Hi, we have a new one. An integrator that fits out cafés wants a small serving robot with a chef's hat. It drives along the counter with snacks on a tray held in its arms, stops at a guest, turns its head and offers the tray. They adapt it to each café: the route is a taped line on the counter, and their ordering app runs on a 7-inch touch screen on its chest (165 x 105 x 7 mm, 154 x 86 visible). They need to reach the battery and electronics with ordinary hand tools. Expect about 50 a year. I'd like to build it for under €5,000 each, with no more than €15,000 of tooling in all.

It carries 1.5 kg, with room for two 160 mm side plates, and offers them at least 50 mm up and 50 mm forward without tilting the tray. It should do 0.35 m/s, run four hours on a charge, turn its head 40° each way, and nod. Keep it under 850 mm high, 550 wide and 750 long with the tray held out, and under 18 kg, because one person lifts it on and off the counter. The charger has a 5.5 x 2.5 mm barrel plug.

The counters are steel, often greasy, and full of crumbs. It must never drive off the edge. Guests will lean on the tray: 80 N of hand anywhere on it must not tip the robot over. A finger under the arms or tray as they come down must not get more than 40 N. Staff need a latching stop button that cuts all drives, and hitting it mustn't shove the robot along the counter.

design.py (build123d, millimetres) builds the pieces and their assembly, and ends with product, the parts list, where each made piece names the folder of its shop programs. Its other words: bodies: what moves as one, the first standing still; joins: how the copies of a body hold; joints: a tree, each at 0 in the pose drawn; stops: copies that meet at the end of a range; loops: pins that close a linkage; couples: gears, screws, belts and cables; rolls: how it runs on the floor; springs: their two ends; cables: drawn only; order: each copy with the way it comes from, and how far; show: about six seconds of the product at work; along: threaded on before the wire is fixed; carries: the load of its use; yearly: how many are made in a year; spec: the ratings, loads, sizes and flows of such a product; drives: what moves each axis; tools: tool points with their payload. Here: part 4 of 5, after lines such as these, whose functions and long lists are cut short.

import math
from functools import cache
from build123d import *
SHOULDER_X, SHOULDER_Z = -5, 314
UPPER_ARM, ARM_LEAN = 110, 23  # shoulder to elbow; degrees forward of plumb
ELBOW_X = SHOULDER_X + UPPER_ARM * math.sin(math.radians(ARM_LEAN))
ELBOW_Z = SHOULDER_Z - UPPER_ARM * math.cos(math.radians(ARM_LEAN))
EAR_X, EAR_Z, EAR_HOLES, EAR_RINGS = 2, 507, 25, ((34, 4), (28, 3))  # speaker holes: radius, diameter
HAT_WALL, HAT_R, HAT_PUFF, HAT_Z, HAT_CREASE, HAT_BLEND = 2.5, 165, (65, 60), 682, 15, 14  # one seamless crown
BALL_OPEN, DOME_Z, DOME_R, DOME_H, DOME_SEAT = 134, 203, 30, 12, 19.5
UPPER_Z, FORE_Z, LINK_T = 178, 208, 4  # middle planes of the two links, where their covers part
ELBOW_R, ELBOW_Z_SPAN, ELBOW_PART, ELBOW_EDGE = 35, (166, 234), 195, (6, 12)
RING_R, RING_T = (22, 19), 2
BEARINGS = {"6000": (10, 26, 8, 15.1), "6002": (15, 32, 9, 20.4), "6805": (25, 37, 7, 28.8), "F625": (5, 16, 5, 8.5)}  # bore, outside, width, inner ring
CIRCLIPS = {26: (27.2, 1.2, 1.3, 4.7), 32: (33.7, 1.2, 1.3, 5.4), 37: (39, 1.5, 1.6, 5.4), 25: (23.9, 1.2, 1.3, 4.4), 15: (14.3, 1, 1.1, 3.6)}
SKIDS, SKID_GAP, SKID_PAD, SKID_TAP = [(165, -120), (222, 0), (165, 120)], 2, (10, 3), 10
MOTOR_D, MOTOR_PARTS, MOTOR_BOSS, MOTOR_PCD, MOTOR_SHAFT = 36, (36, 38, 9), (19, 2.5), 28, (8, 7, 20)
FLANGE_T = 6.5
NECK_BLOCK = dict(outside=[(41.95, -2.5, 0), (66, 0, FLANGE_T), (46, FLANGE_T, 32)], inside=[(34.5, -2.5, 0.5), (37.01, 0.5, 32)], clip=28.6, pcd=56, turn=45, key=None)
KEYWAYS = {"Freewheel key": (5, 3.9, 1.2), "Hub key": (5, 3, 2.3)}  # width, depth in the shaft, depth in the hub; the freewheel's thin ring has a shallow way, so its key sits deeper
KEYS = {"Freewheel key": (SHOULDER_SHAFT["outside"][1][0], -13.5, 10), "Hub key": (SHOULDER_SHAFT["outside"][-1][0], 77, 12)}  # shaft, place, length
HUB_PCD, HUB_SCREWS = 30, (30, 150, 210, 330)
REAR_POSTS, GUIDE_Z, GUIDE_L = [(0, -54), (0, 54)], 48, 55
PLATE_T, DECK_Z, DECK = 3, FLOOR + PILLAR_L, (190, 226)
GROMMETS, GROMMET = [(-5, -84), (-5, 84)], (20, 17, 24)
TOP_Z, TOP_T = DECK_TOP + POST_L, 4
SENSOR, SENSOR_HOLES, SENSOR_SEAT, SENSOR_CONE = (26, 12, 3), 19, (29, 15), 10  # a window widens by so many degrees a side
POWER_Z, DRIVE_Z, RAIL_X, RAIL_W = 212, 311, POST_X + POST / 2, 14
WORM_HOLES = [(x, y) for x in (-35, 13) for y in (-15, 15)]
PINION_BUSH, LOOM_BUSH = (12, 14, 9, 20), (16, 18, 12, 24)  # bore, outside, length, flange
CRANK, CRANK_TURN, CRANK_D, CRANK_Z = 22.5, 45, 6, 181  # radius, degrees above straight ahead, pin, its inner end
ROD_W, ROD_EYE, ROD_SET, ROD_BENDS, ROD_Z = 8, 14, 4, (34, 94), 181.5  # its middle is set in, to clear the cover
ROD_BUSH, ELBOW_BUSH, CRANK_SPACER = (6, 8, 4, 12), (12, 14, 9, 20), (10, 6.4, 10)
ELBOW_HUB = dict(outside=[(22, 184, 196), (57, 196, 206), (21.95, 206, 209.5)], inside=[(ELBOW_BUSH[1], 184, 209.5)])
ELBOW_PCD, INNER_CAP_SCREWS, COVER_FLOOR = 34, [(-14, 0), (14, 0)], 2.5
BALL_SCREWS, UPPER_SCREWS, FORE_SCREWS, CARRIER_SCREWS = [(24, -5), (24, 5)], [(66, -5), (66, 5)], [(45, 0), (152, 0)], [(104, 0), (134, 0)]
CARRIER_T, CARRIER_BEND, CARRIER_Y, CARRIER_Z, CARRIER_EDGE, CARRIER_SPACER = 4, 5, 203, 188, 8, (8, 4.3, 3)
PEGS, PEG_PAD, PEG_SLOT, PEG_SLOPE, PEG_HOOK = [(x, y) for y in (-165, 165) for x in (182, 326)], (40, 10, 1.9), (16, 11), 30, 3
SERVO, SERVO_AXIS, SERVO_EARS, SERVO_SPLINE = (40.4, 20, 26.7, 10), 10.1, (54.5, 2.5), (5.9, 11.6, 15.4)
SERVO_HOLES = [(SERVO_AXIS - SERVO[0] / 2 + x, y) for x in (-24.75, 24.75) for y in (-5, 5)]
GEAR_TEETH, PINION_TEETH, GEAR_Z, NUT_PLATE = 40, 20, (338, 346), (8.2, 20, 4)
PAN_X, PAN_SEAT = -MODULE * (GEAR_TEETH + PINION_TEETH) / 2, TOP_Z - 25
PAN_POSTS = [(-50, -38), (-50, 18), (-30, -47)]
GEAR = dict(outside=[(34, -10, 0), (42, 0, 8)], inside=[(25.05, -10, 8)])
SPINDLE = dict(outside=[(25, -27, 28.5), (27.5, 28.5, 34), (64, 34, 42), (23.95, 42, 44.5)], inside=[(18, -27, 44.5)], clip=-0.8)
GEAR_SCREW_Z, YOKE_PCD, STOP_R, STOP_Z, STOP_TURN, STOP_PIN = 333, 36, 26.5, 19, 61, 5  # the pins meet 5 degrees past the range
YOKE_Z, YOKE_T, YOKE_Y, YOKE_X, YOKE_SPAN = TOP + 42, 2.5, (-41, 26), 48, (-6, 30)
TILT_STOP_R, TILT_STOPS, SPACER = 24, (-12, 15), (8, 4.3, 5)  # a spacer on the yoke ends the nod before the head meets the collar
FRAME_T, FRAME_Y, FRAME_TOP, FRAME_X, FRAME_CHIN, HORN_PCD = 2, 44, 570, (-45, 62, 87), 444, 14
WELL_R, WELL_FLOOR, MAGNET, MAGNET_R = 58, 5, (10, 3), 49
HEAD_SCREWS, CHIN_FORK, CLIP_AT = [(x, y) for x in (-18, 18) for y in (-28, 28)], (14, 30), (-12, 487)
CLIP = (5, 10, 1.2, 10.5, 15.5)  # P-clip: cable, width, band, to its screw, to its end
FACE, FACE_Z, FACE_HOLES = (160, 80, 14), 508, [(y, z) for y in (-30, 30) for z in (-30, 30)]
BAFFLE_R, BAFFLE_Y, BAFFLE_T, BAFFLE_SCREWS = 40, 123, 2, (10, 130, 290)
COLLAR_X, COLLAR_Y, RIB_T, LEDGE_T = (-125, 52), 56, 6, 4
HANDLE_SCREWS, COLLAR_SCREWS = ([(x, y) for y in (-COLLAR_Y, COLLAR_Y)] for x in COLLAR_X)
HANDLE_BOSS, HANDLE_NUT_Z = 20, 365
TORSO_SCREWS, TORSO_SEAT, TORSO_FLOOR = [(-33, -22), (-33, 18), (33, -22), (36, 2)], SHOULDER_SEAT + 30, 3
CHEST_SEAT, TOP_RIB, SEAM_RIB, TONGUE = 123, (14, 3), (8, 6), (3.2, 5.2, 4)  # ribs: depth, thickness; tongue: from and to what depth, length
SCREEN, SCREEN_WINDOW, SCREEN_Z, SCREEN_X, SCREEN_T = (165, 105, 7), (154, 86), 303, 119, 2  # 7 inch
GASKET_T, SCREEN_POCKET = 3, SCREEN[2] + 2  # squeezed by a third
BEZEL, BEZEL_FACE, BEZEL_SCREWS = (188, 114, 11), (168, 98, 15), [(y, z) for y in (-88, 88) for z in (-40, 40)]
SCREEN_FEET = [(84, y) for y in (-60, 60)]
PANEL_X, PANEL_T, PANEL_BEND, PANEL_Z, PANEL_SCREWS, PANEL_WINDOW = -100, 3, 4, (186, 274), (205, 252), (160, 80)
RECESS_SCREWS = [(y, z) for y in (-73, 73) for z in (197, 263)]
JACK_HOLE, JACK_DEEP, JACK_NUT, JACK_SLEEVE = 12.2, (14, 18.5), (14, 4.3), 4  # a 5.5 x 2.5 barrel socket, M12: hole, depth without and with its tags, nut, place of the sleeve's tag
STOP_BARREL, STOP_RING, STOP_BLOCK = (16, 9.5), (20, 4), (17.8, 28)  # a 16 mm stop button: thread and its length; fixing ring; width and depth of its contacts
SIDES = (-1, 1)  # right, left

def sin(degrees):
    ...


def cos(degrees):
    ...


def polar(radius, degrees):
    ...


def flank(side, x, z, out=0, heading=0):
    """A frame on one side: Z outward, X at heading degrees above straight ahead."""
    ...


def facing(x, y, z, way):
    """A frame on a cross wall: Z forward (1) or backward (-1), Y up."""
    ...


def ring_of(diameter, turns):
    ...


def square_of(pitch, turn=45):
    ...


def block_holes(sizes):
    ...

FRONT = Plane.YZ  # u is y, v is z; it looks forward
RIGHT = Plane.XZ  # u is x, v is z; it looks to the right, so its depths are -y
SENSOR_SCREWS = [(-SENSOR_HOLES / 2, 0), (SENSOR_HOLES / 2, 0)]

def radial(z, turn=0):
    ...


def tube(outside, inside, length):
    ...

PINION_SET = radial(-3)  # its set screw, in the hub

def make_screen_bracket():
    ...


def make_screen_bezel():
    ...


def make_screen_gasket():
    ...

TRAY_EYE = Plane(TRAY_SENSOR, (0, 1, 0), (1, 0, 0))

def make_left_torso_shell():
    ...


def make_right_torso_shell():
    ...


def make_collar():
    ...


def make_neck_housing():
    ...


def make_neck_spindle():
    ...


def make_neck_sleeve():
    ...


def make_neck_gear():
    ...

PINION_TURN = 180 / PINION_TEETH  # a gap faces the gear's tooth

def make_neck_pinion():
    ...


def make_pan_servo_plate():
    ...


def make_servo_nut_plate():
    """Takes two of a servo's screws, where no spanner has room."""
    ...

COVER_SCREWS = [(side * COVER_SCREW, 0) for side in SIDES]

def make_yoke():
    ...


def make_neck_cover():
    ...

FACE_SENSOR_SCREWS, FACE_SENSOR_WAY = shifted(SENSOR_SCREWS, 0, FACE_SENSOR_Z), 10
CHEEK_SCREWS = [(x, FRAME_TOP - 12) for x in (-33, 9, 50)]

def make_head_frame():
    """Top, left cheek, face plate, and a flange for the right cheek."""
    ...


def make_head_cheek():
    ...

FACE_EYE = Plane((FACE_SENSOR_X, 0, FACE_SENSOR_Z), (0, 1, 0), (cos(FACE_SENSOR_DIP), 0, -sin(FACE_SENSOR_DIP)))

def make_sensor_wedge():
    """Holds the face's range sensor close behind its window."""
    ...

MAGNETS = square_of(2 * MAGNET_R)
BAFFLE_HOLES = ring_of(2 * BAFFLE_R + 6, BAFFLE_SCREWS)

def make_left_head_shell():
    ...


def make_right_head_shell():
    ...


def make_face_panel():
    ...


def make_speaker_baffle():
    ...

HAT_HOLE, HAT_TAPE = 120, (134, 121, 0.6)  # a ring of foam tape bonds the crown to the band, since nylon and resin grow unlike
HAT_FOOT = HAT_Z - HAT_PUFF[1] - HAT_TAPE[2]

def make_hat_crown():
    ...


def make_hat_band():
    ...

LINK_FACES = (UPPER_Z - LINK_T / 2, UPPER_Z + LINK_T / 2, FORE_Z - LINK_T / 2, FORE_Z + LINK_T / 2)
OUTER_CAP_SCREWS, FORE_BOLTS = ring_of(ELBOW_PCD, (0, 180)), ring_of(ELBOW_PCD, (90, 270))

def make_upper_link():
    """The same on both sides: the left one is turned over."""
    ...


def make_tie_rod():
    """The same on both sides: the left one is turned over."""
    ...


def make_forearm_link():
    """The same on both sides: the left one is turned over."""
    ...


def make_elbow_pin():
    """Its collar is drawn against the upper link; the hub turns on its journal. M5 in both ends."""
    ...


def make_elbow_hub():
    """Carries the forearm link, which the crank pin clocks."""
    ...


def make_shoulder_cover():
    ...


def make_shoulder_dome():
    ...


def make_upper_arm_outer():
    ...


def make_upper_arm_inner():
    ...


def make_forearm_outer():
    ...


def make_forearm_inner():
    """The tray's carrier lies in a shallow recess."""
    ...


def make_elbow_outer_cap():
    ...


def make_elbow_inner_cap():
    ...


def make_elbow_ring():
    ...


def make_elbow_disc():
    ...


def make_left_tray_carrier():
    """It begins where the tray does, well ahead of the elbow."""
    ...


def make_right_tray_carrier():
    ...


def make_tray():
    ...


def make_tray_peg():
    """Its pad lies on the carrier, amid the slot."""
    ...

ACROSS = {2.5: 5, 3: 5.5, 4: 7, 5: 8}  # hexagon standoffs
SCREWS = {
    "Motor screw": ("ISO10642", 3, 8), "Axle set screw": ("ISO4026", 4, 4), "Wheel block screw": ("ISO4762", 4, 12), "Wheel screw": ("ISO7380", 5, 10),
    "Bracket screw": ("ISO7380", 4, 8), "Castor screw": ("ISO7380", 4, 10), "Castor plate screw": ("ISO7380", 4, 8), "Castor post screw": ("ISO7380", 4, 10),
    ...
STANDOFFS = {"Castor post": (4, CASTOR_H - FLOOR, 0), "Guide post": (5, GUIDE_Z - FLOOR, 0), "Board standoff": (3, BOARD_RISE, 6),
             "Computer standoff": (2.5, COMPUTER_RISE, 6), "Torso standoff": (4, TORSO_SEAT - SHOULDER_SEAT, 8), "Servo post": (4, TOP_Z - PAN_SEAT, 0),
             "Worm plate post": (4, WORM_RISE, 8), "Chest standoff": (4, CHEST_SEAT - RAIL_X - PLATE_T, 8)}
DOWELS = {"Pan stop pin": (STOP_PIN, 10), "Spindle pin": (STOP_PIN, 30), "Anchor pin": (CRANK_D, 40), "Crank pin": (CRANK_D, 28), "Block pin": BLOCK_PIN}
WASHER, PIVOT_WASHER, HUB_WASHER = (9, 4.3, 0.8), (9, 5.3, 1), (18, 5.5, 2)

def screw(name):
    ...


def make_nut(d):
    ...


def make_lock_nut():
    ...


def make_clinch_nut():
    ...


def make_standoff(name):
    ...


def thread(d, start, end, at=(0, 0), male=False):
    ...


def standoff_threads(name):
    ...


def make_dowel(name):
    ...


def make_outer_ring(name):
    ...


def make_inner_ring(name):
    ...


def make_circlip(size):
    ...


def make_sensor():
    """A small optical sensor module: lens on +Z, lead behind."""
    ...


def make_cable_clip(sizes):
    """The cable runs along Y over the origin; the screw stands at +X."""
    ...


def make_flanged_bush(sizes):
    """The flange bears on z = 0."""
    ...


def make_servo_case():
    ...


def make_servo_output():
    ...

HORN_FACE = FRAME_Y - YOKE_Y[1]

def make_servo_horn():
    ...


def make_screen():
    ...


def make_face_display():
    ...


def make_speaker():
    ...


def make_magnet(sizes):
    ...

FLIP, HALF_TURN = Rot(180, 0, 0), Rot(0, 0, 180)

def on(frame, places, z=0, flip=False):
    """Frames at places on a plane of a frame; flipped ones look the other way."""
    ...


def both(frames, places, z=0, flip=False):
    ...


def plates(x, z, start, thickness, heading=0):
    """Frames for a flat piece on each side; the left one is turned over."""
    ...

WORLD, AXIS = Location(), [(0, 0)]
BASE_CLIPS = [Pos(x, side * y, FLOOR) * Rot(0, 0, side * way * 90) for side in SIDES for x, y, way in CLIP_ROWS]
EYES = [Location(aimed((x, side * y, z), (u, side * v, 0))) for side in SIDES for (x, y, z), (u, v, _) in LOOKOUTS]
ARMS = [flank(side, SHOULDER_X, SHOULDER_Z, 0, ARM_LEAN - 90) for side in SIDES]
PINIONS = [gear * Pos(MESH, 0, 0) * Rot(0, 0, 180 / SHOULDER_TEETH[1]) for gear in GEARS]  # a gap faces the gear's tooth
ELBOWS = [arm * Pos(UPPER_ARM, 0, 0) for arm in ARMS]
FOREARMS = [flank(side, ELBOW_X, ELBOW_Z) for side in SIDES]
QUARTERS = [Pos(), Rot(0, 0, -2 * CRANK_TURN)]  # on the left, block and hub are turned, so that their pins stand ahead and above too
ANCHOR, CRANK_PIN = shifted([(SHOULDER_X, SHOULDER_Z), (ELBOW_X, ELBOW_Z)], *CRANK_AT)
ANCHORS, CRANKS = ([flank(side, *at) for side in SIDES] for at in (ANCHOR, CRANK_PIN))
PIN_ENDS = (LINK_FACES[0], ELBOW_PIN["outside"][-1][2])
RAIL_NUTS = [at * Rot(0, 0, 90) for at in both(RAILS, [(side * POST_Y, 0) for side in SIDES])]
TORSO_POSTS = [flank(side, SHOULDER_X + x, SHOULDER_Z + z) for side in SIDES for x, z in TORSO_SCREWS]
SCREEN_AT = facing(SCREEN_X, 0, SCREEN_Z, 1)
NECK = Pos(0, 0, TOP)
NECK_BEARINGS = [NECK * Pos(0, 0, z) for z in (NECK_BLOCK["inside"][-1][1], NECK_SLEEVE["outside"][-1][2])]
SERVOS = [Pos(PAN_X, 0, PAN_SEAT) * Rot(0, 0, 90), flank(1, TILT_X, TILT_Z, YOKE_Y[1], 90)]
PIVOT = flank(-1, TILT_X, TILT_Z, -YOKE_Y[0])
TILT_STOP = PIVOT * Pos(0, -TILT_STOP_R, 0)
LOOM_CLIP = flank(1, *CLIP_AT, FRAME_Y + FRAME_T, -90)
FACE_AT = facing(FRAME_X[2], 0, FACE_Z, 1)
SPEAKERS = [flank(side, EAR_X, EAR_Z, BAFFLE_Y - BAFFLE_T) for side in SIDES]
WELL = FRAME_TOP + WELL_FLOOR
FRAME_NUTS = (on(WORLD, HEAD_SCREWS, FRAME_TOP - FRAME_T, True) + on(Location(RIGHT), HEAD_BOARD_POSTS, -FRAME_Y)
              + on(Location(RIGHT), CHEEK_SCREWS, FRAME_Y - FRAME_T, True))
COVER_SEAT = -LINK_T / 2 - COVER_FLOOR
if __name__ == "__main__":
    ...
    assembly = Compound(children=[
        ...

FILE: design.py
        WORLD * make_screen_bracket(),  # Screen bracket-1
        SCREEN_AT * make_screen(),  # Screen-1
        SCREEN_AT * Pos(0, 0, SCREEN_POCKET - GASKET_T) * make_screen_gasket(),  # Screen gasket-1
        SCREEN_AT * make_screen_bezel(),  # Screen bezel-1
        *[at * screw("Bezel screw") for at in on(SCREEN_AT, BEZEL_SCREWS, -SCREEN_T, True)],  # Bezel screw
        *[at * screw("Screen bracket screw") for at in on(NECK, SCREEN_FEET, SCREEN_T)],  # Screen bracket screw
        WORLD * make_right_torso_shell(),  # Right torso shell-1
        WORLD * make_left_torso_shell(),  # Left torso shell-1
        *[at * screw("Torso screw") for at in both(TORSO_POSTS, AXIS, TORSO_SEAT + TORSO_FLOOR)],  # Torso screw
        *[at * screw("Chest screw") for at in both(RAIL_NUTS[:2], AXIS, CHEST_SEAT + TORSO_FLOOR - RAIL_X)],  # Chest screw
        *[facing(PANEL_X - TORSO_FLOOR, y, z, -1) * screw("Recess screw") for y, z in RECESS_SCREWS],  # Recess screw
        *[at * make_sensor() for at in EYES],  # Far edge sensor
        Location(TRAY_EYE) * make_sensor(),  # Tray sensor-1
        *[at * screw("Sensor screw") for at in both(EYES + [Location(TRAY_EYE)], SENSOR_SCREWS, 0, True)],  # Sensor screw
        WORLD * make_collar(),  # Collar-1
        *[at * screw("Collar screw") for at in on(NECK, COLLAR_SCREWS, LEDGE_T)],  # Collar screw
        *[at * Rot(0, 0, 90) * make_nut(5) for at in on(WORLD, HANDLE_SCREWS, HANDLE_NUT_Z)],  # Handle nut
        *[at * screw("Handle screw") for at in on(WORLD, HANDLE_SCREWS, TOP_Z, True)],  # Handle screw
        NECK * make_neck_housing(),  # Neck housing-1
        *[at * screw("Neck housing screw") for at in on(NECK, block_holes(NECK_BLOCK), FLANGE_T)],  # Neck housing screw
        *[NECK * Location(radial(STOP_Z, side * STOP_TURN).offset(BEARINGS["6805"][1] / 2 + 0.5)) * make_dowel("Pan stop pin") for side in SIDES],  # Pan stop pin
        *[at * make_outer_ring("6805") for at in NECK_BEARINGS],  # Neck bearing outer ring
        *[at * make_inner_ring("6805") for at in NECK_BEARINGS],  # Neck bearing inner ring
        NECK * make_neck_sleeve(),  # Neck sleeve-1
        NECK * Pos(0, 0, NECK_BLOCK["clip"]) * make_circlip(37),  # Neck circlip-1
        NECK * make_neck_spindle(),  # Neck spindle-1
        NECK * Pos(0, 0, SPINDLE["clip"] + 0.1) * make_circlip(25),  # Spindle circlip-1
        Pos(STOP_R, 0, YOKE_Z) * FLIP * make_dowel("Spindle pin"),  # Spindle pin-1
        Pos(0, 0, GEAR_Z[0]) * make_neck_gear(),  # Neck gear-1
        *[Location(radial(GEAR_SCREW_Z, side * 90).offset(GEAR["outside"][0][0] / 2)) * screw("Gear screw") for side in SIDES],  # Gear screw
        Pos(PAN_X, 0, GEAR_Z[0]) * Rot(0, 0, PINION_TURN) * make_neck_pinion(),  # Neck pinion-1
        Pos(PAN_X, 0, GEAR_Z[1]) * screw("Pinion screw"),  # Pinion screw-1
        Pos(0, 0, PAN_SEAT - PLATE_T) * make_pan_servo_plate(),  # Pan servo plate-1
        *[at * make_standoff("Servo post") for at in on(WORLD, PAN_POSTS, PAN_SEAT)],  # Servo post
        *[at * screw("Servo post screw") for at in on(WORLD, PAN_POSTS, PAN_SEAT - PLATE_T, True) + on(NECK, PAN_POSTS)],  # Servo post screw
        *[at * make_servo_case() for at in SERVOS],  # Servo
        *[at * make_servo_output() for at in SERVOS],  # Servo output
        *[at * screw("Servo screw") for at in both(SERVOS, SERVO_HOLES, SERVO_EARS[1])],  # Servo screw
        *[servo * Pos(x, 0, -t) * FLIP * make_servo_nut_plate() for servo, t in zip(SERVOS, (PLATE_T, YOKE_T)) for x, _ in SERVO_HOLES[::2]],  # Servo nut plate
        WORLD * make_neck_cover(),  # Neck cover-1
        WORLD * make_yoke(),  # Yoke-1
        Pos(0, 0, YOKE_Z + YOKE_T) * make_flanged_bush(LOOM_BUSH),  # Loom bush-1
        *[at * screw("Yoke screw") for at in on(WORLD, square_of(YOKE_PCD), YOKE_Z + YOKE_T)],  # Yoke screw
        *[at * screw("Neck cover screw") for at in on(WORLD, COVER_SCREWS, YOKE_Z + YOKE_T)],  # Neck cover screw
        SERVOS[1] * make_servo_horn(),  # Servo horn-1
        SERVOS[1] * Pos(0, 0, HORN_FACE) * screw("Horn centre screw"),  # Horn centre screw-1
        *[at * screw("Horn screw") for at in on(SERVOS[1], square_of(HORN_PCD), HORN_FACE + FRAME_T)],  # Horn screw
        PIVOT * Pos(0, 0, PIVOT_WASHER[2]) * make_outer_ring("F625"),  # Tilt bearing outer ring-1
        PIVOT * Pos(0, 0, PIVOT_WASHER[2]) * make_inner_ring("F625"),  # Tilt bearing inner ring-1
        PIVOT * tube(*PIVOT_WASHER),  # Pivot washer-1
        PIVOT * Pos(0, 0, PIVOT_WASHER[2] + BEARINGS["F625"][2]) * screw("Tilt pivot"),  # Tilt pivot-1
        PIVOT * Pos(0, 0, -YOKE_T) * FLIP * make_lock_nut(),  # Pivot nut-1
        TILT_STOP * tube(*SPACER),  # Tilt stop-1
        TILT_STOP * Pos(0, 0, SPACER[2]) * screw("Tilt stop screw"),  # Tilt stop screw-1
        TILT_STOP * Pos(0, 0, -YOKE_T) * FLIP * make_nut(4),  # Yoke nut-1
        WORLD * make_head_frame(),  # Head frame-1
        *[at * make_clinch_nut() for at in FRAME_NUTS],  # Frame nut
        LOOM_CLIP * make_cable_clip(CLIP),  # Loom clip-1
        LOOM_CLIP * Pos(CLIP[3], 0, 2 * CLIP[2]) * screw("Clip screw"),  # Clip screw-1
        LOOM_CLIP * Pos(CLIP[3], 0, -FRAME_T) * FLIP * make_nut(4),  # Clip nut-1
        WORLD * make_head_cheek(),  # Head cheek-1
        *[at * screw("Cheek screw") for at in on(Location(RIGHT), CHEEK_SCREWS, FRAME_Y + FRAME_T)],  # Cheek screw
        FACE_AT * make_face_display(),  # Face display-1
        *[at * screw("Display screw") for at in on(FACE_AT, FACE_HOLES, -FRAME_T, True)],  # Display screw
        WORLD * make_sensor_wedge(),  # Sensor wedge-1
        Location(FACE_EYE) * make_sensor(),  # Face sensor-1
        *[at * screw("Wedge screw") for at in on(Location(FRONT), FACE_SENSOR_SCREWS, FRAME_X[2] - FRAME_T, True) + on(Location(FACE_EYE), SENSOR_SCREWS, SENSOR[2])],  # Wedge screw
        WORLD * make_right_head_shell(),  # Right head shell-1
        WORLD * make_left_head_shell(),  # Left head shell-1
        *[at * screw("Head screw") for at in on(WORLD, HEAD_SCREWS, WELL)],  # Head screw
        *[flank(-1, EAR_X, EAR_Z, out) * make_speaker_baffle() for out in (BAFFLE_Y - BAFFLE_T, -BAFFLE_Y)],  # Speaker baffle
        *[at * make_speaker() for at in SPEAKERS],  # Speaker
        *[flank(-side, EAR_X + u, EAR_Z + v, BAFFLE_T - BAFFLE_Y) * screw("Baffle screw") for side in SIDES for u, v in BAFFLE_HOLES],  # Baffle screw
        WORLD * make_face_panel(),  # Face panel-1
        *[at * make_magnet(MAGNET) for at in on(WORLD, MAGNETS, WELL, True) + on(WORLD, MAGNETS, WELL)],  # Magnet
        WORLD * make_hat_band(),  # Hat band-1
        Pos(0, 0, HAT_FOOT) * tube(*HAT_TAPE),  # Hat tape-1
        Pos(0, 0, HAT_Z) * make_hat_crown(),  # Hat crown-1
        *[at * make_upper_link() for at in plates(SHOULDER_X, SHOULDER_Z, LINK_FACES[0], LINK_T, ARM_LEAN - 90)],  # Upper link
        *[at * screw("Arm screw") for at in both(ARMS, ring_of(HUB_PCD, HUB_SCREWS), LINK_FACES[1])],  # Arm screw
        *[at * make_elbow_pin() for at in ELBOWS],  # Elbow pin
        *[at * tube(15, 5.3, 1) for at in both(ELBOWS, AXIS, PIN_ENDS[0], True) + both(ELBOWS, AXIS, PIN_ENDS[1])],  # Elbow washer
        *[at * screw("Elbow pin screw") for at in both(ELBOWS, AXIS, PIN_ENDS[0] - 1, True) + both(ELBOWS, AXIS, PIN_ENDS[1] + 1)],  # Elbow pin screw
        *[at * make_tie_rod() for at in plates(*ANCHOR, ROD_Z, LINK_T, ARM_LEAN - 90)],  # Tie rod
        *[at * make_flanged_bush(ROD_BUSH) for ends in zip(ANCHORS, CRANKS) for at in both(ends, AXIS, ROD_Z, True)],  # Rod bush
        *[at * turn * make_elbow_hub() for at, turn in zip(FOREARMS, QUARTERS)],  # Elbow hub
        *[at * make_flanged_bush(ELBOW_BUSH) for at in both(FOREARMS, AXIS, ELBOW_HUB["inside"][0][1], True) + both(FOREARMS, AXIS, ELBOW_HUB["inside"][0][2])],  # Elbow bush
        *[at * make_dowel("Crank pin") for at in both(CRANKS, AXIS, CRANK_Z)],  # Crank pin
        *[at * tube(*CRANK_SPACER) for at in both(CRANKS, AXIS, ELBOW_HUB["outside"][1][1], True)],  # Crank spacer
        *[at * screw("Elbow bolt") for at in both(FOREARMS, FORE_BOLTS, LINK_FACES[3])],  # Elbow bolt
        *[flank(-1, ELBOW_X, ELBOW_Z, -side * FORE_Z) * make_forearm_link() for side in SIDES],  # Forearm link
        *[at * make_shoulder_cover() for at in ARMS],  # Shoulder cover
        *[at * screw("Shoulder cover screw") for at in both(ARMS, BALL_SCREWS, LINK_FACES[1] + LEDGE_T)],  # Shoulder cover screw
        *[at * make_shoulder_dome() for at in both(ARMS, AXIS, DOME_Z)],  # Shoulder dome
        *[at * make_upper_arm_outer() for at in both(ARMS, AXIS, UPPER_Z)],  # Upper arm outer cover
        *[at * make_upper_arm_inner() for at in both(ARMS, AXIS, UPPER_Z)],  # Upper arm inner cover
        *[at * make_forearm_outer() for at in both(FOREARMS, AXIS, FORE_Z)],  # Forearm outer cover
        *[at * make_forearm_inner() for at in both(FOREARMS, AXIS, FORE_Z)],  # Forearm inner cover
        *[at * screw("Arm cover screw") for at in both(ARMS, UPPER_SCREWS, UPPER_Z + COVER_SEAT, True) + both(FOREARMS, FORE_SCREWS, FORE_Z + COVER_SEAT, True)],  # Arm cover screw
        *[at * make_elbow_outer_cap() for at in FOREARMS],  # Elbow outer cap
        *[at * HALF_TURN * make_elbow_inner_cap() for at in ELBOWS],  # Elbow inner cap
        *[at * screw("Inner cap screw") for at in both(ELBOWS, INNER_CAP_SCREWS, LINK_FACES[0] - LEDGE_T, True)],  # Inner cap screw
        *[at * screw("Outer cap screw") for at in both(FOREARMS, OUTER_CAP_SCREWS, LINK_FACES[3] + LEDGE_T)],  # Outer cap screw
        *[at * make_elbow_ring() for at in both(ELBOWS, AXIS, ELBOW_Z_SPAN[1] - RING_T)],  # Elbow ring
        *[at * make_elbow_disc() for at in both(ELBOWS, AXIS, ELBOW_Z_SPAN[1] - RING_T)],  # Elbow disc
        *[at * tube(*CARRIER_SPACER) for at in both(FOREARMS, CARRIER_SCREWS, CARRIER_Y)],  # Carrier spacer
        WORLD * make_right_tray_carrier(),  # Right tray carrier-1
        WORLD * make_left_tray_carrier(),  # Left tray carrier-1
        *[at * screw("Carrier screw") for at in both(FOREARMS, CARRIER_SCREWS, CARRIER_Y - CARRIER_T, True)],  # Carrier screw
        WORLD * make_tray(),  # Tray-1
        *[at * make_tray_peg() for at in on(WORLD, PEGS, CARRIER_Z + CARRIER_T)],  # Tray peg
    ])


# ================================================================ the product
WHITE, NAVY = "#f4f1ea paint", "#1f2c55 paint"
PLATE_ALLOY, BAR_ALLOY, STEEL, BAR_STEEL = "aluminium 5052-H32", "aluminium 6061-T6", "mild steel S235", "stainless steel 303"
MADE = {
    ("ABS", WHITE): ["Skirt"],
    ("PA6", WHITE): ["Hat crown"],
    ("ABS", "#f2c200 plastic"): ["Stop pod"],
    ("ABS", "white plastic"): ["Skirt boss"],
    ("ABS", "black plastic"): ["Sensor wedge"],
    ("resin", WHITE): ["Right torso shell", "Left torso shell", "Right head shell", "Left head shell", "Hat band",
                       "Upper arm outer cover", "Upper arm inner cover", "Forearm outer cover", "Forearm inner cover"],
    ("resin", NAVY): ["Collar", "Neck cover", "Shoulder cover", "Elbow outer cap", "Elbow inner cap"],
    ("resin", "#c4c7cc paint"): ["Shoulder dome"],
    ("ABS", "#8d8a86 plastic"): ["Right arch", "Left arch"],
    ("resin", "#23252b paint"): ["Screen bezel"],
    ("PC", "#3a2fb0 translucent plastic"): ["Face panel"],
    ("PETG", "#1f2c55 plastic"): ["Tray", "Tray peg"],
    ("acrylic", "#cfdbe4 plastic"): ["Elbow ring"],
    ("acrylic", "#161c33 plastic"): ["Elbow disc", "Speaker baffle"],
    ("acetal (POM)", "white plastic"): ["Guide bush"],
    ("brass C360", "brass"): ["Neck pinion", "Shoulder pinion"],
    ("aluminium 7075-T6", "aluminium"): ["Neck gear", "Shoulder gear"],
    ("foam", "black foam"): ["Battery pad", "Screen gasket"],
    (PLATE_ALLOY, "aluminium"): ["Chassis plate", "Front castor plate", "Rear castor plate", "Deck", "Shoulder plate", "Worm plate", "Screen bracket",
                                 "Rear panel", "Pan servo plate", "Yoke", "Head frame", "Head cheek", "Forearm link", "Right tray carrier", "Left tray carrier",
                                 "Battery hatch", "Board rail", "Servo nut plate", "Stop pod lid"],
    (BAR_ALLOY, "aluminium"): ["Top plate", "Upper link", "Tie rod", "Wheel block", "Shoulder block", "Shoulder sleeve", "Shoulder hub", "Neck housing", "Neck spindle", "Neck sleeve", "Elbow hub", "Deck pillar", "Skid"],
    ("aluminium 6063-T6", "aluminium"): ["Post"],
    (STEEL, "zinc steel"): ["Motor bracket", "Battery strap", "Sensor bracket"],
    (BAR_STEEL, "stainless steel"): ["Wheel axle", "Shoulder shaft", "Elbow pin"],
    ("spring steel", "spring steel"): ["Castor spring"],
    ("FR4", "green"): ["Power board", "Drive board", "Head board"]}
LOCKED = ("Motor screw", "Axle set screw", "Wheel block screw", "Wheel screw", "Bracket screw", "Castor screw", "Castor plate screw", "Castor post screw", "Guide post screw",
          "Worm motor screw", "Worm plate screw", "Angle sensor screw", "Pinion set screw", "Skid screw",
          "Shoulder block screw", "Hub screw", "Fan screw", "Gear screw", "Pinion screw", "Servo screw", "Servo post screw", "Yoke screw",
          "Horn screw", "Horn centre screw", "Tilt stop screw", "Cheek screw", "Collar screw", "Torso screw", "Arm screw", "Elbow bolt", "Carrier screw",
          "Elbow pin screw", "Inner cap screw", "Outer cap screw", "Handle screw", "Tilt pivot")
WHEEL_MOTOR = "planetary gear motor 36 mm, 12 V, 75 rpm, 1.2 N m, 50:1, with magnetic encoder and suppression capacitors"
WORM_MOTOR = "worm gear motor 12 V 10 rpm, 3.5 N m, 58 x 40, shaft 8 mm, with suppression capacitors"
FREEWHEEL_NAME = "sprag freewheel with ball bearing CSK15P, 15 x 35 x 11, keyway 5, 16.9 N m"
SERVO_NAME, CASTOR_NAME = "hobby servo standard 65 g, digital, 270 deg, 3.2 N m, 2.8 A at stall on 6 V", "swivel castor with twin wheels of 40, 58 high, plate 38 x 38, 25 kg"
WHEEL_NAME, FAN_NAME = "robot drive wheel 125 x 22, rubber tyre, D bore 10", "axial fan 50 x 50 x 10, 12 V, 18 m3/h"
STOP_NAME, SENSOR_NAME = "latching emergency stop button for a 16 mm hole, 30 mm head, 1 NC", "time-of-flight range sensor module, 18 deg, 30 readings a second, I2C with pull-ups, 3.3 V"


def unit(name, material, finish, grams, *threads, **more):
    return {"bought": name, "material": material, "finish": finish, "grams": grams, **({"threads": list(threads)} if threads else {}), **more}


def circlip(kind, size):
    groove, thick, slot, _ = CIRCLIPS[size]
    return unit(f"{kind} {size} x {thick}, groove {groove} x {slot}", "spring steel", "blackened spring steel", round(size * thick / 18, 1), flexible=True)


def parallel_key(name):
    long, wide = KEYS[name][2], KEYWAYS[name][0]
    return unit(f"parallel key DIN6885 A {wide} x {wide} x {long}, steel C45", "steel C45", "bright steel", round(0.0075 * wide ** 2 * long, 1))


def standoff(name):
    d, length, stud = STANDOFFS[name]
    title = f"brass hexagon spacer M{d} x {length}, " + (f"with a stud of {stud}" if stud else "tapped at both ends")
    return unit(f"{title}, {ACROSS[d]} across flats", "brass", "brass", round(0.006 * ACROSS[d] ** 2 * length, 1), *standoff_threads(name))


PIECES = {
    **{name: {"folder": name.lower().replace(" ", "_"), "material": material, "finish": finish} for (material, finish), names in MADE.items() for name in names},
    **{name: {"bought": f"{standard} {'M' * (standard != 'TAPPING')}{d}x{length}" + ", thread lock" * (name in LOCKED)} for name, (standard, d, length) in SCREWS.items()},
    "Pan stop pin": {"bought": "ISO2338 {}x{}".format(*DOWELS["Pan stop pin"])},
    **{name: unit("hardened dowel pin {} m6 x {}, steel, ISO 8734".format(*DOWELS[name]), "hardened steel, 60 HRC", "ground steel", grams)
       for name, grams in (("Spindle pin", 4.6), ("Anchor pin", 8.8), ("Crank pin", 6.2), ("Block pin", 1))},
    **{name: standoff(name) for name in STANDOFFS},
    **{f"{joint} bearing {ring} ring": {"bought": f"BEARING {size}"} for joint, size in (("Wheel", 6000), ("Shoulder", 6002), ("Neck", 6805)) for ring in ("outer", "inner")},
    **{name: {"bought": "ISO4032 M4"} for name in ("Castor nut", "Fan nut", "Yoke nut", "Clip nut")},
    "Handle nut": {"bought": "ISO4032 M5"}, "Pivot nut": {"bought": "ISO7040 M5"}, "Pivot washer": unit("small washer ISO7092 M5, 9 x 1, zinc steel", "mild steel", "zinc steel", 0.3),
    "Bracket nut": {"bought": "CLINCH M3"}, "Frame nut": {"bought": "CLINCH M3"}, "Track sensor stud": {"bought": "STUD M3x8"},
    "Track sensor nut": {"bought": "ISO4032 M3"}, "Shoulder plate washer": {"bought": "ISO7089 M4"},
    "Fuse holder nut": {"bought": "ISO4035 M12x1"}, "Spring washer": {"bought": "ISO7089 M6"},
    "Skirt insert": {"bought": "INSERT M4x6"}, "Pod insert": {"bought": "INSERT M4x6"}, "Skid pad": {"bought": "FOOT {}x{}".format(*SKID_PAD)},
    "Magnet": {"bought": "MAGNET 10x3"},
    "Charge socket": unit("barrel socket 5.5 x 2.5 for panels, M12, 24 V 5 A, without its nut", "pa6, glass-filled", "black plastic", 2.6, thread(12, 0, -JACK_DEEP[0], male=True)),
    "Socket nut": unit("nut M12 x 1 of the barrel socket, 14 across flats", "brass", "nickel", 2.1, thread(12, 0, JACK_NUT[1])),
    "Main switch": unit("snap-in rocker switch 31 x 25, 1-pole, 16 A, for panels up to 3 mm", "pa66", "black plastic", 12.5),
    "Tilt bearing outer ring": unit("flanged ball bearing F625-2Z, 5 x 16 x 5", "bearing steel", "steel", 4),
    "Tilt bearing inner ring": unit("flanged ball bearing F625-2Z, 5 x 16 x 5", "bearing steel", "steel", 1.4),
    "Wheel circlip": circlip("bore circlip DIN 472", 26), "Shoulder circlip": circlip("bore circlip DIN 472", 32),
    "Neck circlip": circlip("bore circlip DIN 472", 37), "Spindle circlip": circlip("shaft circlip DIN 471", 25), "Freewheel circlip": circlip("shaft circlip DIN 471", 15),
    "Freewheel outer ring": unit(FREEWHEEL_NAME, "bearing steel", "steel", 43), "Freewheel inner ring": unit(FREEWHEEL_NAME, "bearing steel", "steel", 17),
    "Angle magnet": unit("disc magnet 6 x 2.5, NdFeB, magnetised across its diameter", "neodymium", "nickel", 0.5),
    "Angle sensor": unit("absolute magnetic angle sensor module AS5600, 23 x 23, analogue output, 3.3 V", "FR4", "green", 3),
    **{name: unit("large or penny washer ISO7093 M5, 15 x 1, zinc steel", "mild steel", "zinc steel", 1.2) for name in ("End washer", "Elbow washer")},
    "Hub washer": unit("extra large washer ISO7094 M5, 18 x 2, zinc steel", "mild steel", "zinc steel", 3.6),
    **{name: parallel_key(name) for name in KEYS},
    "Guide pin": unit(f"shoulder screw 6 x {GUIDE_L}, M5, ISO 7379, 12.9", "alloy steel 12.9", "blackened steel", 16, thread(5, 0, -9.5, male=True)),
    "Slot nut": unit("T-slot nut for profile, slot 5, M4, drop-in with ball, steel", "mild steel", "zinc steel", 2.4, thread(4, 0.8, -3.7)),
    **{name: unit(f"aluminium round spacer M{int(bore)} x {length}, plain, outside {outside}", "aluminium", "aluminium", grams)
       for name, (outside, bore, length), grams in (("Carrier spacer", CARRIER_SPACER, 0.3), ("Tilt stop", SPACER, 0.5), ("Crank spacer", CRANK_SPACER, 1.3))},
    **{name: unit("flanged plain bush {} x {} x {}, flange {}, plastic".format(*sizes), "filled pa6 with solid lubricant", "dark grey plastic", grams)
       for name, sizes, grams in (("Pinion bush", PINION_BUSH, 0.8), ("Loom bush", LOOM_BUSH, 1.2), ("Elbow bush", ELBOW_BUSH, 0.8))},
    "Rod bush": unit("flanged composite bush {} x {} x {}, flange {}".format(*ROD_BUSH), "mild steel strip with sintered bronze and PTFE lining", "tin-plated steel", 1.1),
    "Loom clip": unit("nylon P-clip 5 mm, 10 wide, M4, black", "pa6", "black plastic", 0.6), "Base clip": unit("nylon P-clip 8 mm, 10 wide, M4, black", "pa6", "black plastic", 0.8),
    "Grommet": unit("nylon snap-in cable grommet for a 20 mm hole, bore 17, 3 mm panel", "pa6", "black plastic", 1.1),
    "Hat tape": unit("double-sided acrylic foam tape, ring {} x {} x {}".format(*HAT_TAPE), "foam", "white foam", 1),
    "Chassis grommet": unit("nylon snap-in cable grommet for a 12 mm hole, bore 9, 4 mm panel", "pa6", "black plastic", 0.5),
    "Wheel motor": unit(WHEEL_MOTOR, "steel", "zinc steel", 400, *[thread(3, 0, -6, at) for at in square_of(MOTOR_PCD, 0)]),
    "Wheel motor shaft": unit(WHEEL_MOTOR, "steel", "steel", 11),
    "Drive wheel": unit(WHEEL_NAME, "aluminium", "aluminium", 150), "Tyre": unit(WHEEL_NAME, "rubber", "black rubber", 90),
    "Castor mount": unit(CASTOR_NAME, "zinc steel", "zinc steel", 43.7), "Castor hood": unit(CASTOR_NAME, "pa6", "black plastic", 17.2),
    "Castor wheels": unit(CASTOR_NAME, "pa6", "black plastic", 17.4),
    "Shoulder motor": unit(WORM_MOTOR, "zinc alloy", "zinc alloy", 400, *[thread(4, 0, -6, at) for at in WORM_HOLES]),
    "Shoulder motor shaft": unit(WORM_MOTOR, "steel", "steel", 18.7),
    "Servo": unit(SERVO_NAME, "pa6, glass-filled", "black plastic", 63.8),
    "Servo output": unit(SERVO_NAME, "steel", "steel", 1.2, thread(3, SERVO_SPLINE[2], SERVO_SPLINE[2] - 4.8)),
    "Servo horn": unit("aluminium disc horn 20 mm, 25 teeth, 4 x M3 on 14", "aluminium", "aluminium", 3, *[thread(3, HORN_FACE, SERVO_SPLINE[2], at) for at in square_of(HORN_PCD)]),
    "Battery": unit("LiFePO4 battery 12.8 V 12 Ah, 151 x 98 x 95, with protection board and thermistor", "ABS", "black plastic", 1500),
    **{name: unit(SENSOR_NAME, "FR4", "black plastic", 2) for name in ("Edge sensor", "Far edge sensor", "Range sensor")},
    "Face sensor": unit("time-of-flight range sensor module, 8 x 8 zones, 60 deg, I2C, 3.3 V", "FR4", "black plastic", 2),
    "Tray sensor": unit("reflective infrared proximity sensor module, 40 mm, switching output, 3.3 V", "FR4", "black plastic", 2),
    "Track sensor": unit("five-channel reflective line sensor bar, I2C, 3.3 V", "FR4", "black plastic", 9),
    "Computer": unit("single-board computer 85 x 56 with wireless, 5 V 6 W", "FR4", "green", 55),
    "Screen": unit("7 inch touch screen 1024 x 600, HDMI and USB, 5 V 3 W", "glass", "#10131a plastic", 265),
    "Face display": unit("dot matrix display 160 x 80, 64 x 32 LEDs, serial, 5 V 4 W, four M3 brass inserts", "pc", "black plastic", 110, *[thread(3, 0, 8, at) for at in FACE_HOLES]),
    "Speaker": unit("round loudspeaker, 50 across, 16 deep, 8 ohm, 2 W", "zinc steel", "black", 36),
    "Fan frame": unit(FAN_NAME, "pbt, glass-filled", "black plastic", 14), "Fan rotor": unit(FAN_NAME, "pbt, glass-filled", "black plastic", 10),
    "Stop button body": unit(STOP_NAME, "pa6", "black plastic", 5, thread(STOP_BARREL[0], -0.5, -STOP_BARREL[1], male=True)),
    "Stop button head": unit(STOP_NAME, "pa6", "red plastic", 6), "Stop contacts": unit(STOP_NAME, "pa6", "grey plastic", 5),
    "Stop button nut": unit("fixing ring M16 x 1 for push buttons", "pa6", "grey plastic", 1.5, thread(STOP_BARREL[0], -PANEL_T, -PANEL_T - STOP_RING[1])),
    **{name: unit(f"panel fuse holder 5 x 20 with {amperes} A fuse", "pa6", "black plastic", 8, thread(12, 0, -12, male=True))
       for name, amperes in (("Fuse holder", 15), ("Charge fuse holder", 3.15))}}

X, Y, Z = [1, 0, 0], [0, 1, 0], [0, 0, 1]
BACK, BELOW, ARM_WAY, PEG_WAY = [-1, 0, 0], [0, 0, -1], [sin(ARM_LEAN), 0, -cos(ARM_LEAN)], [cos(PEG_SLOPE), 0, sin(PEG_SLOPE)]
HAND = {-1: "right", 1: "left"}


def each(name, count=1, skip=0):
    """The names of so many copies, after the first few."""
    return [f"{name}-{skip + k + 1}" for k in range(count)]


def of(side, name, count=1, skip=0):
    """The copies on one side; the right side's come first."""
    return each(name, count, skip + count * (side > 0))


def one(*names):
    return [f"{name}-1" for name in names]


def pair(side, *names):
    return [of(side, name)[0] for name in names]


def own(side, *names):
    return [f"{HAND[side].title()} {name}-1" for name in names]


def put(copies, way=Z, travel=30):
    return {"put": copies, "from": list(way), "travel": travel}


def group(name, first, *steps):
    return {"group": name, "steps": [{"put": first}, *steps]}


def rings(joint, k):
    return [f"{joint} bearing {ring} ring-{k}" for ring in ("outer", "inner")]

def wheel_steps(side):
    out, inward, name, first = [0, side, 0], [0, -side, 0], f"{HAND[side]} wheel unit", 2 + side
    return [group(name, of(side, "Motor bracket"),
                  put(pair(side, "Wheel motor", "Wheel motor shaft"), inward), put(of(side, "Motor screw", 4), out), put(of(side, "Wheel axle"), out),
                  put(of(side, "Axle set screw"), X), put(of(side, "Wheel block"), out, 60), put(of(side, "Wheel block screw", 4), out, 60),
                  put(rings("Wheel", first), out, 40), put(rings("Wheel", first + 1), out), put(of(side, "Wheel circlip"), out),
                  put(pair(side, "Drive wheel", "Tyre"), out), put(of(side, "End washer"), out), put(of(side, "Wheel screw"), out)),
            put([f"@{name}"], Z, 40), put(of(side, "Bracket screw", 4), BELOW)]


def castor_steps(side, plate, *more):
    return group(plate.lower(), one(plate), put(pair(side, "Castor mount", "Castor hood", "Castor wheels"), BELOW),
                 put(of(side, "Castor nut", 4)[:2], Y), put(of(side, "Castor nut", 4)[2:], [0, -1, 0]), put(of(side, "Castor screw", 4)), *more)


def board_steps(k, name, way, travel=30):
    return [put(copies, way, travel) for copies in (each("Board standoff", 4, 4 * k), one(name), each("Board screw", 4, 4 * k))]


def shoulder_steps(side):
    out, inward, name, motor, first = [0, side, 0], [0, -side, 0], f"{HAND[side]} shoulder unit", f"{HAND[side]} shoulder motor", 2 + side
    shaft, block, gear = (f"{HAND[side]} shoulder {part}" for part in ("shaft", "block", "gear"))
    pinion_set = [round(v, 4) for v in Plane(PINIONS[side > 0] * Location(PINION_SET)).z_dir]
    return [group(motor, of(side, "Worm plate"), put(pair(side, "Shoulder motor", "Shoulder motor shaft"), inward), put(of(side, "Worm motor screw", 4), out),
                  put(of(side, "Shoulder pinion"), out), put(of(side, "Pinion set screw"), pinion_set, 50),
                  put(of(side, "Angle sensor"), inward), put(of(side, "Angle sensor screw", 4), inward)),
            group(shaft, of(side, "Shoulder shaft"), put(rings("Shoulder", first), out, 90), put(of(side, "Shoulder sleeve"), out, 80), put(rings("Shoulder", first + 1), out, 50),
                  put(pair(side, *KEYS), ARM_WAY), put(of(side, "Angle magnet"), inward)),
            group(block, of(side, "Shoulder block"), put(of(side, "Anchor pin"), out), put(of(side, "Block pin"), inward)),
            group(gear, of(side, "Shoulder gear"), put(pair(side, "Freewheel outer ring", "Freewheel inner ring"), inward)),
            group(name, of(side, "Shoulder plate"), put(of(side, "Pinion bush"), inward), put([f"@{block}"], out), put(of(side, "Shoulder block screw", 4), inward),
                  put([f"@{shaft}"], out, 130), put(of(side, "Shoulder circlip"), out, 50),
                  put([f"@{gear}"], inward), put(of(side, "Freewheel circlip"), inward),
                  put(of(side, "Shoulder hub"), out, 50), put(of(side, "Hub washer"), out), put(of(side, "Hub screw"), out), put(of(side, "Torso standoff", 4), out, 110),
                  put(of(side, "Worm plate post", 4), inward, 40), put([f"@{motor}"], inward, 40), put(of(side, "Worm plate screw", 4), inward, 60)),
            {"put": [f"@{name}"], "path": [[0, 30 * side, 0], [0, 0, 14], [0, 90 * side, 0]]},  # it lifts over the skirt
            put(of(side, "Shoulder plate washer", 4), out), put(of(side, "Shoulder plate screw", 4), out)]


def head_steps(side):
    inward, name = [0, -side, 0], f"{HAND[side]} head half"
    return [group(name, own(side, "head shell"), put(of(side, "Speaker baffle"), inward, 130), put(of(side, "Baffle screw", 3), inward, 140),
                  put(of(side, "Speaker"), inward, 130), put(each("Magnet", 2, 2 * (side < 0)), Z, 60), *[put(one("Face panel"), X)] * (side > 0)),
            put([f"@{name}"], [0, side, 0], 250 if side > 0 else 120)]


def torso_steps(side):
    out, name, first = [0, side, 0], f"{HAND[side]} torso half", 1 + side
    sensors = [(each("Far edge sensor", 1, k), EYES[k], k) for k in (first, first + 1)] + [(one("Tray sensor"), Location(TRAY_EYE), len(EYES))] * (side > 0)
    steps = [put(copies, [round(-v, 4) for v in Plane(at).z_dir], 25) for sensor, at, k in sensors for copies in (sensor, each("Sensor screw", 2, 2 * k))]
    return [group(name, own(side, "torso shell"), *steps), put([f"@{name}"], out, 200),
            put(of(side, "Torso screw", 4), out), put(of(side, "Recess screw", 2), BACK, 45), put(of(side, "Chest screw"), X)]


def arm_steps(side):
    out, inward = [0, side, 0], [0, -side, 0]
    name, rod, forearm = (f"{HAND[side]} {part}" for part in ("arm", "tie rod", "forearm"))
    return [group(rod, of(side, "Tie rod"), put(of(side, "Rod bush", 2), inward)),
            group(forearm, of(side, "Elbow hub"), put(of(side, "Elbow bush"), inward), put(of(side, "Elbow bush", skip=2), out), put(of(side, "Crank pin"), out, 40),
                  put(of(side, "Forearm link"), out), put(of(side, "Elbow bolt", 2), out), put(of(side, "Crank spacer"), inward)),
            group(name, of(side, "Upper link"), put(of(side, "Elbow pin"), out), put(of(side, "Elbow washer"), inward), put(of(side, "Elbow pin screw"), inward),
                  put(of(side, "Shoulder cover"), out, 60), put(of(side, "Shoulder cover screw", 2), out, 40), put([f"@{rod}"], ARM_WAY, 160),
                  put([f"@{forearm}"], out, 45), put(of(side, "Elbow washer", skip=2), out), put(of(side, "Elbow pin screw", skip=2), out),
                  put(of(side, "Elbow inner cap"), inward, 45), put(of(side, "Inner cap screw", 2), inward), put(of(side, "Elbow outer cap"), out, 45),
                  put(of(side, "Outer cap screw", 2), out, 45), put(of(side, "Elbow ring"), out), put(of(side, "Elbow disc"), out),
                  put(of(side, "Upper arm outer cover"), out, 60), put(of(side, "Upper arm inner cover"), inward, 60), put(of(side, "Arm cover screw", 2), inward, 40),
                  put(of(side, "Forearm outer cover"), out, 40), put(of(side, "Forearm inner cover"), inward, 50), put(of(side, "Arm cover screw", 2, 4), inward),
                  put(of(side, "Carrier spacer", 2), inward), put(own(side, "tray carrier"), inward), put(of(side, "Carrier screw", 2), inward)),
            put([f"@{name}"], out, 70), put(of(side, "Arm screw", 4), out, 50), put(of(side, "Shoulder dome"), out)]


# Service: the battery leaves by its hatch. An arm (dome, four screws) and a torso half (seven screws; its sensors' leads have a loop) open the way to a
# shoulder unit, the pan servo, the computer and the boards' plugs. The head's halves slide off with the hat lifted, on loops in the speakers' leads.
# The chassis, with wheels, castors and low sensors, drops on its pillar and skirt screws: by 130 on the loops of its two looms, and a wheel comes off at 111.
ORDER = [
    {"put": one("Chassis plate")}, put(one("Chassis grommet")), put(each("Skid", 3), BELOW), put(each("Skid screw", 3)), put(each("Skid pad", 3), BELOW),
    put(one("Fuse holder"), BELOW, 40), put(one("Fuse holder nut"), Z, 40), put(each("Base clip", len(BASE_CLIPS))), put(each("Base clip screw", len(BASE_CLIPS))),
    *wheel_steps(-1), *wheel_steps(1),
    put(each("Castor post", 4)), put(each("Castor post screw", 4), BELOW), castor_steps(-1, "Front castor plate"), put(["@front castor plate"], Z, 70), put(each("Castor plate screw", 4)),
    put(each("Guide post", 2)), put(each("Guide post screw", 2), BELOW), castor_steps(1, "Rear castor plate", put(each("Guide bush", 2))), put(["@rear castor plate"], Z, 70),
    put(each("Castor spring", 2), Z, 45), put(each("Spring washer", 2)), put(each("Guide pin", 2), Z, 70),
    put(each("Edge sensor", 2)), put(each("Edge sensor screw", 4)),
    *[group(f"{HAND[side]} range sensor", of(side, "Sensor bracket"), put(of(side, "Bracket nut", 2), BACK), put(of(side, "Range sensor"), X), put(of(side, "Range sensor screw", 2), X)) for side in SIDES],
    *[put([f"@{HAND[side]} range sensor"]) for side in SIDES], put(each("Sensor bracket screw", 4)),
    group("strap", one("Battery strap"), put(one("Battery pad"), BELOW, 100)), put(["@strap"], Z, 70), put(each("Strap screw", 4), Z, 110),
    put(each("Deck pillar", 4)), put(each("Pillar screw", 4), BELOW),
    group("deck", one("Deck"), put(each("Grommet", len(GROMMETS))), put(each("Computer standoff", 4)), put(one("Computer")), put(each("Computer screw", 4)),
          put(each("Post", 4)), put(each("Post screw", 4), BELOW)),
    put(["@deck"]), put(each("Pillar screw", 4, 4)),
    group("skirt", one("Skirt"), put(one("Right arch"), [0, -1, 0]), put(one("Left arch"), Y), put(each("Skirt boss", 3), Y), put(each("Skirt boss", 3, 3), [0, -1, 0]), put(each("Skirt insert", 6), BELOW)),
    put(["@skirt"], Z, 350), put(each("Skirt screw", 6), BELOW),
    put(each("Slot nut", 20), Z, 190),
    group("stop", one("Stop pod"), put(each("Pod insert", 2), X), put(one("Stop button body", "Stop button head"), Z, 55), put(one("Stop button nut"), BELOW, 55),
          put(one("Stop contacts"), BELOW, 55), put(one("Stop pod lid"), BELOW), put(each("Pod lid screw", 2), BELOW)),
    group("rear panel", one("Rear panel"), put(one("Fan frame", "Fan rotor"), X), put(each("Fan screw", 4), BACK), put(each("Fan nut", 4), X), put(one("Main switch"), BACK),
          put(one("Charge socket"), BACK), put(one("Socket nut"), X, 55), put(one("Charge fuse holder"), BACK, 40), put(each("Fuse holder nut", 1, 1), X, 55),
          put(["@stop"], BACK), put(each("Pod screw", 2), X)),
    group("pan servo", one("Pan servo plate"), put(one("Servo", "Servo output"), Z, 40), put(each("Servo nut plate", 2), BELOW), put(each("Servo screw", 4)), put(one("Neck pinion")), put(one("Pinion screw")),
          put(each("Servo post", 3)), put(each("Servo post screw", 3), BELOW)),
    group("screen", one("Screen bezel"), put(one("Screen gasket"), BACK), put(one("Screen"), BACK), put(one("Screen bracket"), BACK), put(each("Bezel screw", 4), BACK)),
    group("neck", one("Top plate"), put(one("Neck housing")), put(each("Neck housing screw", 4), Z, 40),
          *[put(of(side, "Pan stop pin"), [*polar(1, side * STOP_TURN), 0]) for side in SIDES],
          put(rings("Neck", 1), Z, 40), put(one("Neck sleeve")), put(rings("Neck", 2)), put(one("Neck circlip")), put(one("Neck spindle"), Z, 65), put(one("Spindle pin"), Z, 40),
          put(one("Spindle circlip"), BELOW), put(one("Neck gear"), BELOW), *[put(of(side, "Gear screw"), [0, side, 0]) for side in SIDES],
          put(["@pan servo"], BACK, 40), put(each("Servo post screw", 3, 3))),
    put(["@neck"], Z, 70), put(each("Post screw", 4, 4)), *shoulder_steps(-1), *shoulder_steps(1),
    put(each("Board rail", 2), X), put(each("Chest standoff", 2), X), put(each("Rail screw", 2), X), *board_steps(0, "Power board", X),
    put(each("Board rail", 2, 2), BACK, 80), put(each("Rail screw", 4, 2), BACK, 80), *board_steps(1, "Drive board", BACK, 80),
    put(["@screen"], X, 60), put(each("Screen bracket screw", 2)),
    group("collar", one("Collar"), *[put(of(side, "Handle nut"), [0, -side, 0]) for side in SIDES]),
    put(["@collar"], Z, 60), put(each("Collar screw", 2), Z, 50), put(each("Handle screw", 2), BELOW),
    put(["@rear panel"], BACK, 100), put(of(-1, "Rear panel screw", 2), [0, -1, 0]), put(of(1, "Rear panel screw", 2), Y),
    group("yoke", one("Yoke"), put(one("Tilt stop"), [0, -1, 0]), put(one("Tilt stop screw"), [0, -1, 0]), put(one("Yoke nut"), Y, 15)),
    put(one("Neck cover")), put(["@yoke"], Z, 40), put(one("Loom bush"), Z, 110), put(each("Yoke screw", 4), Z, 100), put(each("Neck cover screw", 2), Z, 45),
    put(each("Servo", 1, 1) + each("Servo output", 1, 1), Y, 35), put(each("Servo nut plate", 2, 2), BACK, 70), put(each("Servo screw", 4, 4), Y),
    put(one("Servo horn"), Y), put(one("Horn centre screw"), Y),
    group("head frame", one("Head frame"), put(each("Frame nut", 4), BELOW), put(each("Frame nut", 4, 4), [0, -1, 0]), put(each("Frame nut", 3, 8), Y),
          put(one("Loom clip"), Y), put(one("Clip screw"), Y), put(one("Clip nut"), [0, -1, 0]),
          put(one("Face display"), X), put(each("Display screw", 4), BACK), put(one("Sensor wedge"), X), put(each("Wedge screw", 2), BACK),
          put(one("Face sensor"), FACE_EYE.z_dir), put(each("Wedge screw", 2, 2), FACE_EYE.z_dir), *board_steps(2, "Head board", Y)),
    {"put": ["@head frame"], "path": [[0, 5, 0], [0, 0, 60]]}, put(each("Horn screw", 4), Y),
    group("cheek", one("Head cheek"), put(rings("Tilt", 1), [0, -1, 0]), put(one("Tilt pivot"), [0, -1, 0]), put(one("Pivot washer"), Y)),
    put(["@cheek"], [0, -1, 0]), put(each("Cheek screw", 3), [0, -1, 0]), {"put": one("Pivot nut"), "path": [[0, 9, 0], [-80, 0, 0]]},
    *head_steps(-1), *head_steps(1), put(each("Head screw", 4), Z, 60),
    group("hat", one("Hat band"), put(each("Magnet", 4, 4), BELOW), put(one("Hat tape")), put(one("Hat crown"))), put(["@hat"], Z, 60),
    *torso_steps(-1), *torso_steps(1),
    *arm_steps(-1), *arm_steps(1),
    group("hatch", one("Battery hatch"), put(each("Track sensor stud", 2)), put(one("Track sensor"), BELOW), put(each("Track sensor nut", 2), BELOW)),
    put(one("Battery"), BELOW, 120), put(["@hatch"], BELOW), put(each("Hatch screw", 4), BELOW),
    group("tray", one("Tray"), put(each("Tray peg", 4), BELOW)), put(["@tray"], PEG_WAY, 80)]

BODIES = {
    "base": one("Chassis plate"),
    **{f"{HAND[side]} wheel": pair(side, "Wheel motor shaft", "Wheel axle", "Axle set screw", "Drive wheel", "Tyre", "End washer", "Wheel screw") + of(side, "Wheel bearing inner ring", 2) for side in SIDES},
    "castor slide": one("Rear castor plate") + each("Guide bush", 2) + of(1, "Castor mount") + of(1, "Castor screw", 4) + of(1, "Castor nut", 4),
    **{f"{end} castor": of(side, "Castor hood") for side, end in zip(SIDES, ("front", "rear"))},
    **{f"{end} castor wheels": of(side, "Castor wheels") for side, end in zip(SIDES, ("front", "rear"))},
    "pinion": one("Servo output", "Neck pinion", "Pinion screw"),
    "neck": one("Neck spindle", "Neck sleeve", "Spindle circlip", "Spindle pin", "Neck gear", "Neck cover", "Yoke", "Loom bush", "Tilt pivot", "Tilt stop", "Tilt stop screw", "Tilt bearing inner ring")
    + one("Pivot washer", "Pivot nut", "Yoke nut") + each("Neck bearing inner ring", 2) + each("Gear screw", 2) + each("Yoke screw", 4) + each("Neck cover screw", 2) + each("Servo", 1, 1) + each("Servo screw", 4, 4)
    + each("Servo nut plate", 2, 2),
    "head": one("Head frame", "Head cheek", "Servo horn", "Horn centre screw", "Tilt bearing outer ring", "Face display", "Head board", "Right head shell", "Left head shell", "Face panel", "Hat band", "Hat tape", "Hat crown")
    + each("Servo output", 1, 1) + each("Horn screw", 4) + each("Cheek screw", 3) + each("Display screw", 4) + one("Sensor wedge", "Face sensor") + each("Wedge screw", 4) + each("Board standoff", 4, 8)
    + each("Board screw", 4, 8) + each("Head screw", 4) + each("Frame nut", len(FRAME_NUTS)) + one("Loom clip", "Clip screw", "Clip nut") + each("Speaker baffle", 2) + each("Speaker", 2) + each("Baffle screw", 6) + each("Magnet", 8),
    **{f"{HAND[side]} pinion": pair(side, "Shoulder motor shaft", "Shoulder pinion", "Pinion set screw") for side in SIDES},
    **{f"{HAND[side]} arm": pair(side, "Shoulder gear", "Freewheel outer ring", "Freewheel inner ring", "Freewheel circlip", "Angle magnet", *KEYS,
                                 "Shoulder shaft", "Shoulder sleeve", "Shoulder hub", "Hub washer", "Hub screw", "Upper link", "Elbow pin", "Elbow washer",
                                 "Elbow pin screw", "Shoulder cover", "Shoulder dome", "Upper arm outer cover", "Upper arm inner cover", "Elbow inner cap")
       + [copy for name in ("Shoulder bearing inner ring", "Shoulder cover screw", "Arm cover screw", "Inner cap screw") for copy in of(side, name, 2)]
       + [copy for name in ("Elbow washer", "Elbow pin screw") for copy in of(side, name, skip=2)] + of(side, "Arm screw", 4) for side in SIDES},
    **{f"{HAND[side]} forearm": pair(side, "Elbow hub", "Elbow bush", "Crank pin", "Crank spacer", "Forearm link", "Forearm outer cover", "Forearm inner cover",
                                     "Elbow outer cap", "Elbow ring", "Elbow disc") + own(side, "tray carrier")
       + [copy for name in ("Elbow bolt", "Outer cap screw", "Carrier spacer", "Carrier screw") for copy in of(side, name, 2)]
       + of(side, "Elbow bush", skip=2) + of(side, "Arm cover screw", 2, 4) for side in SIDES},
    **{f"{HAND[side]} tie rod": of(side, "Tie rod") + of(side, "Rod bush", 2) for side in SIDES},
    "tray": one("Tray") + each("Tray peg", 4)}

JOINS = [
    *[[copy, "Skirt-1", "glue"] for copy in each("Skirt boss", 6) + one("Right arch", "Left arch")],
    *[[insert, boss, "press"] for insert, boss in zip(each("Skirt insert", 6), each("Skirt boss", 6))],  # knurled, and melted in
    *[[insert, "Stop pod-1", "press"] for insert in each("Pod insert", 2)],
    *[[pad, skid, "glue"] for pad, skid in zip(each("Skid pad", 3), each("Skid", 3))],
    *[[copy, "Rear castor plate-1", "press"] for copy in each("Guide bush", 2)],
    *[[copy, "Neck housing-1", "press"] for copy in each("Pan stop pin", 2)],
    *[[copy, *of(side, "Wheel block"), "press"] for side in SIDES for copy in of(side, "Wheel bearing outer ring", 2)],
    *[[copy, *of(side, "Tie rod"), "press"] for side in SIDES for copy in of(side, "Rod bush", 2)],
    *[[copy, *of(side, "Elbow hub"), "press"] for side in SIDES for copy in pair(side, "Crank pin", "Elbow bush") + of(side, "Elbow bush", skip=2)],
    *[[copy, "Neck spindle-1", "press"] for copy in one("Spindle pin", "Loom bush")], ["Tilt bearing outer ring-1", "Head cheek-1", "press"],
    ["Main switch-1", "Rear panel-1", "snap"], ["Stop contacts-1", "Stop button body-1", "snap"], ["Battery pad-1", "Battery strap-1", "glue"],
    ["Face panel-1", "Left head shell-1", "glue"],  # the right half slides under it, so that the head opens
    ["Screen gasket-1", "Screen bezel-1", "glue"],
    *[[nut, "Head frame-1", "press"] for nut in each("Frame nut", len(FRAME_NUTS))], *[[stud, "Battery hatch-1", "press"] for stud in each("Track sensor stud", 2)],
    *[[nut, *of(side, "Sensor bracket"), "press"] for side in SIDES for nut in of(side, "Bracket nut", 2)],
    *[[*pair(side, "Speaker", "Speaker baffle"), "glue"] for side in SIDES],
    *[[magnet, *own(side, "head shell"), "glue"] for side in SIDES for magnet in each("Magnet", 2, 2 * (side < 0))],
    *[[magnet, "Hat band-1", "glue"] for magnet in each("Magnet", 4, 4)], *[[low, high, "magnet"] for low, high in zip(each("Magnet", 4), each("Magnet", 4, 4))],
    *[[copy, "Deck-1", "snap"] for copy in each("Grommet", len(GROMMETS))], ["Chassis grommet-1", "Chassis plate-1", "snap"],
    ["Hat tape-1", "Hat band-1", "glue"], ["Hat crown-1", "Hat tape-1", "glue"],
    *[[*pair(side, a, b), how] for side in SIDES for a, b, how in (("Shoulder dome", "Shoulder cover", "snap"), ("Elbow ring", "Elbow outer cap", "glue"),
                                                                    ("Elbow disc", "Elbow outer cap", "glue"), ("Anchor pin", "Shoulder block", "press"),
                                                                    ("Pinion bush", "Shoulder plate", "press"), ("Block pin", "Shoulder block", "press"),
                                                                    ("Freewheel outer ring", "Shoulder gear", "press"), ("Angle magnet", "Shoulder shaft", "glue"))],
    *[[peg, "Tray-1", "glue"] for peg in each("Tray peg", 4)]]


def hinge(name, parent, child, at, axis, **more):
    return {"name": name, "type": "hinge", "on": parent, "moves": child, "at": list(at), "axis": axis, **more}


RAISE = [0, -1, 0]  # lifts the forearms, and the chin
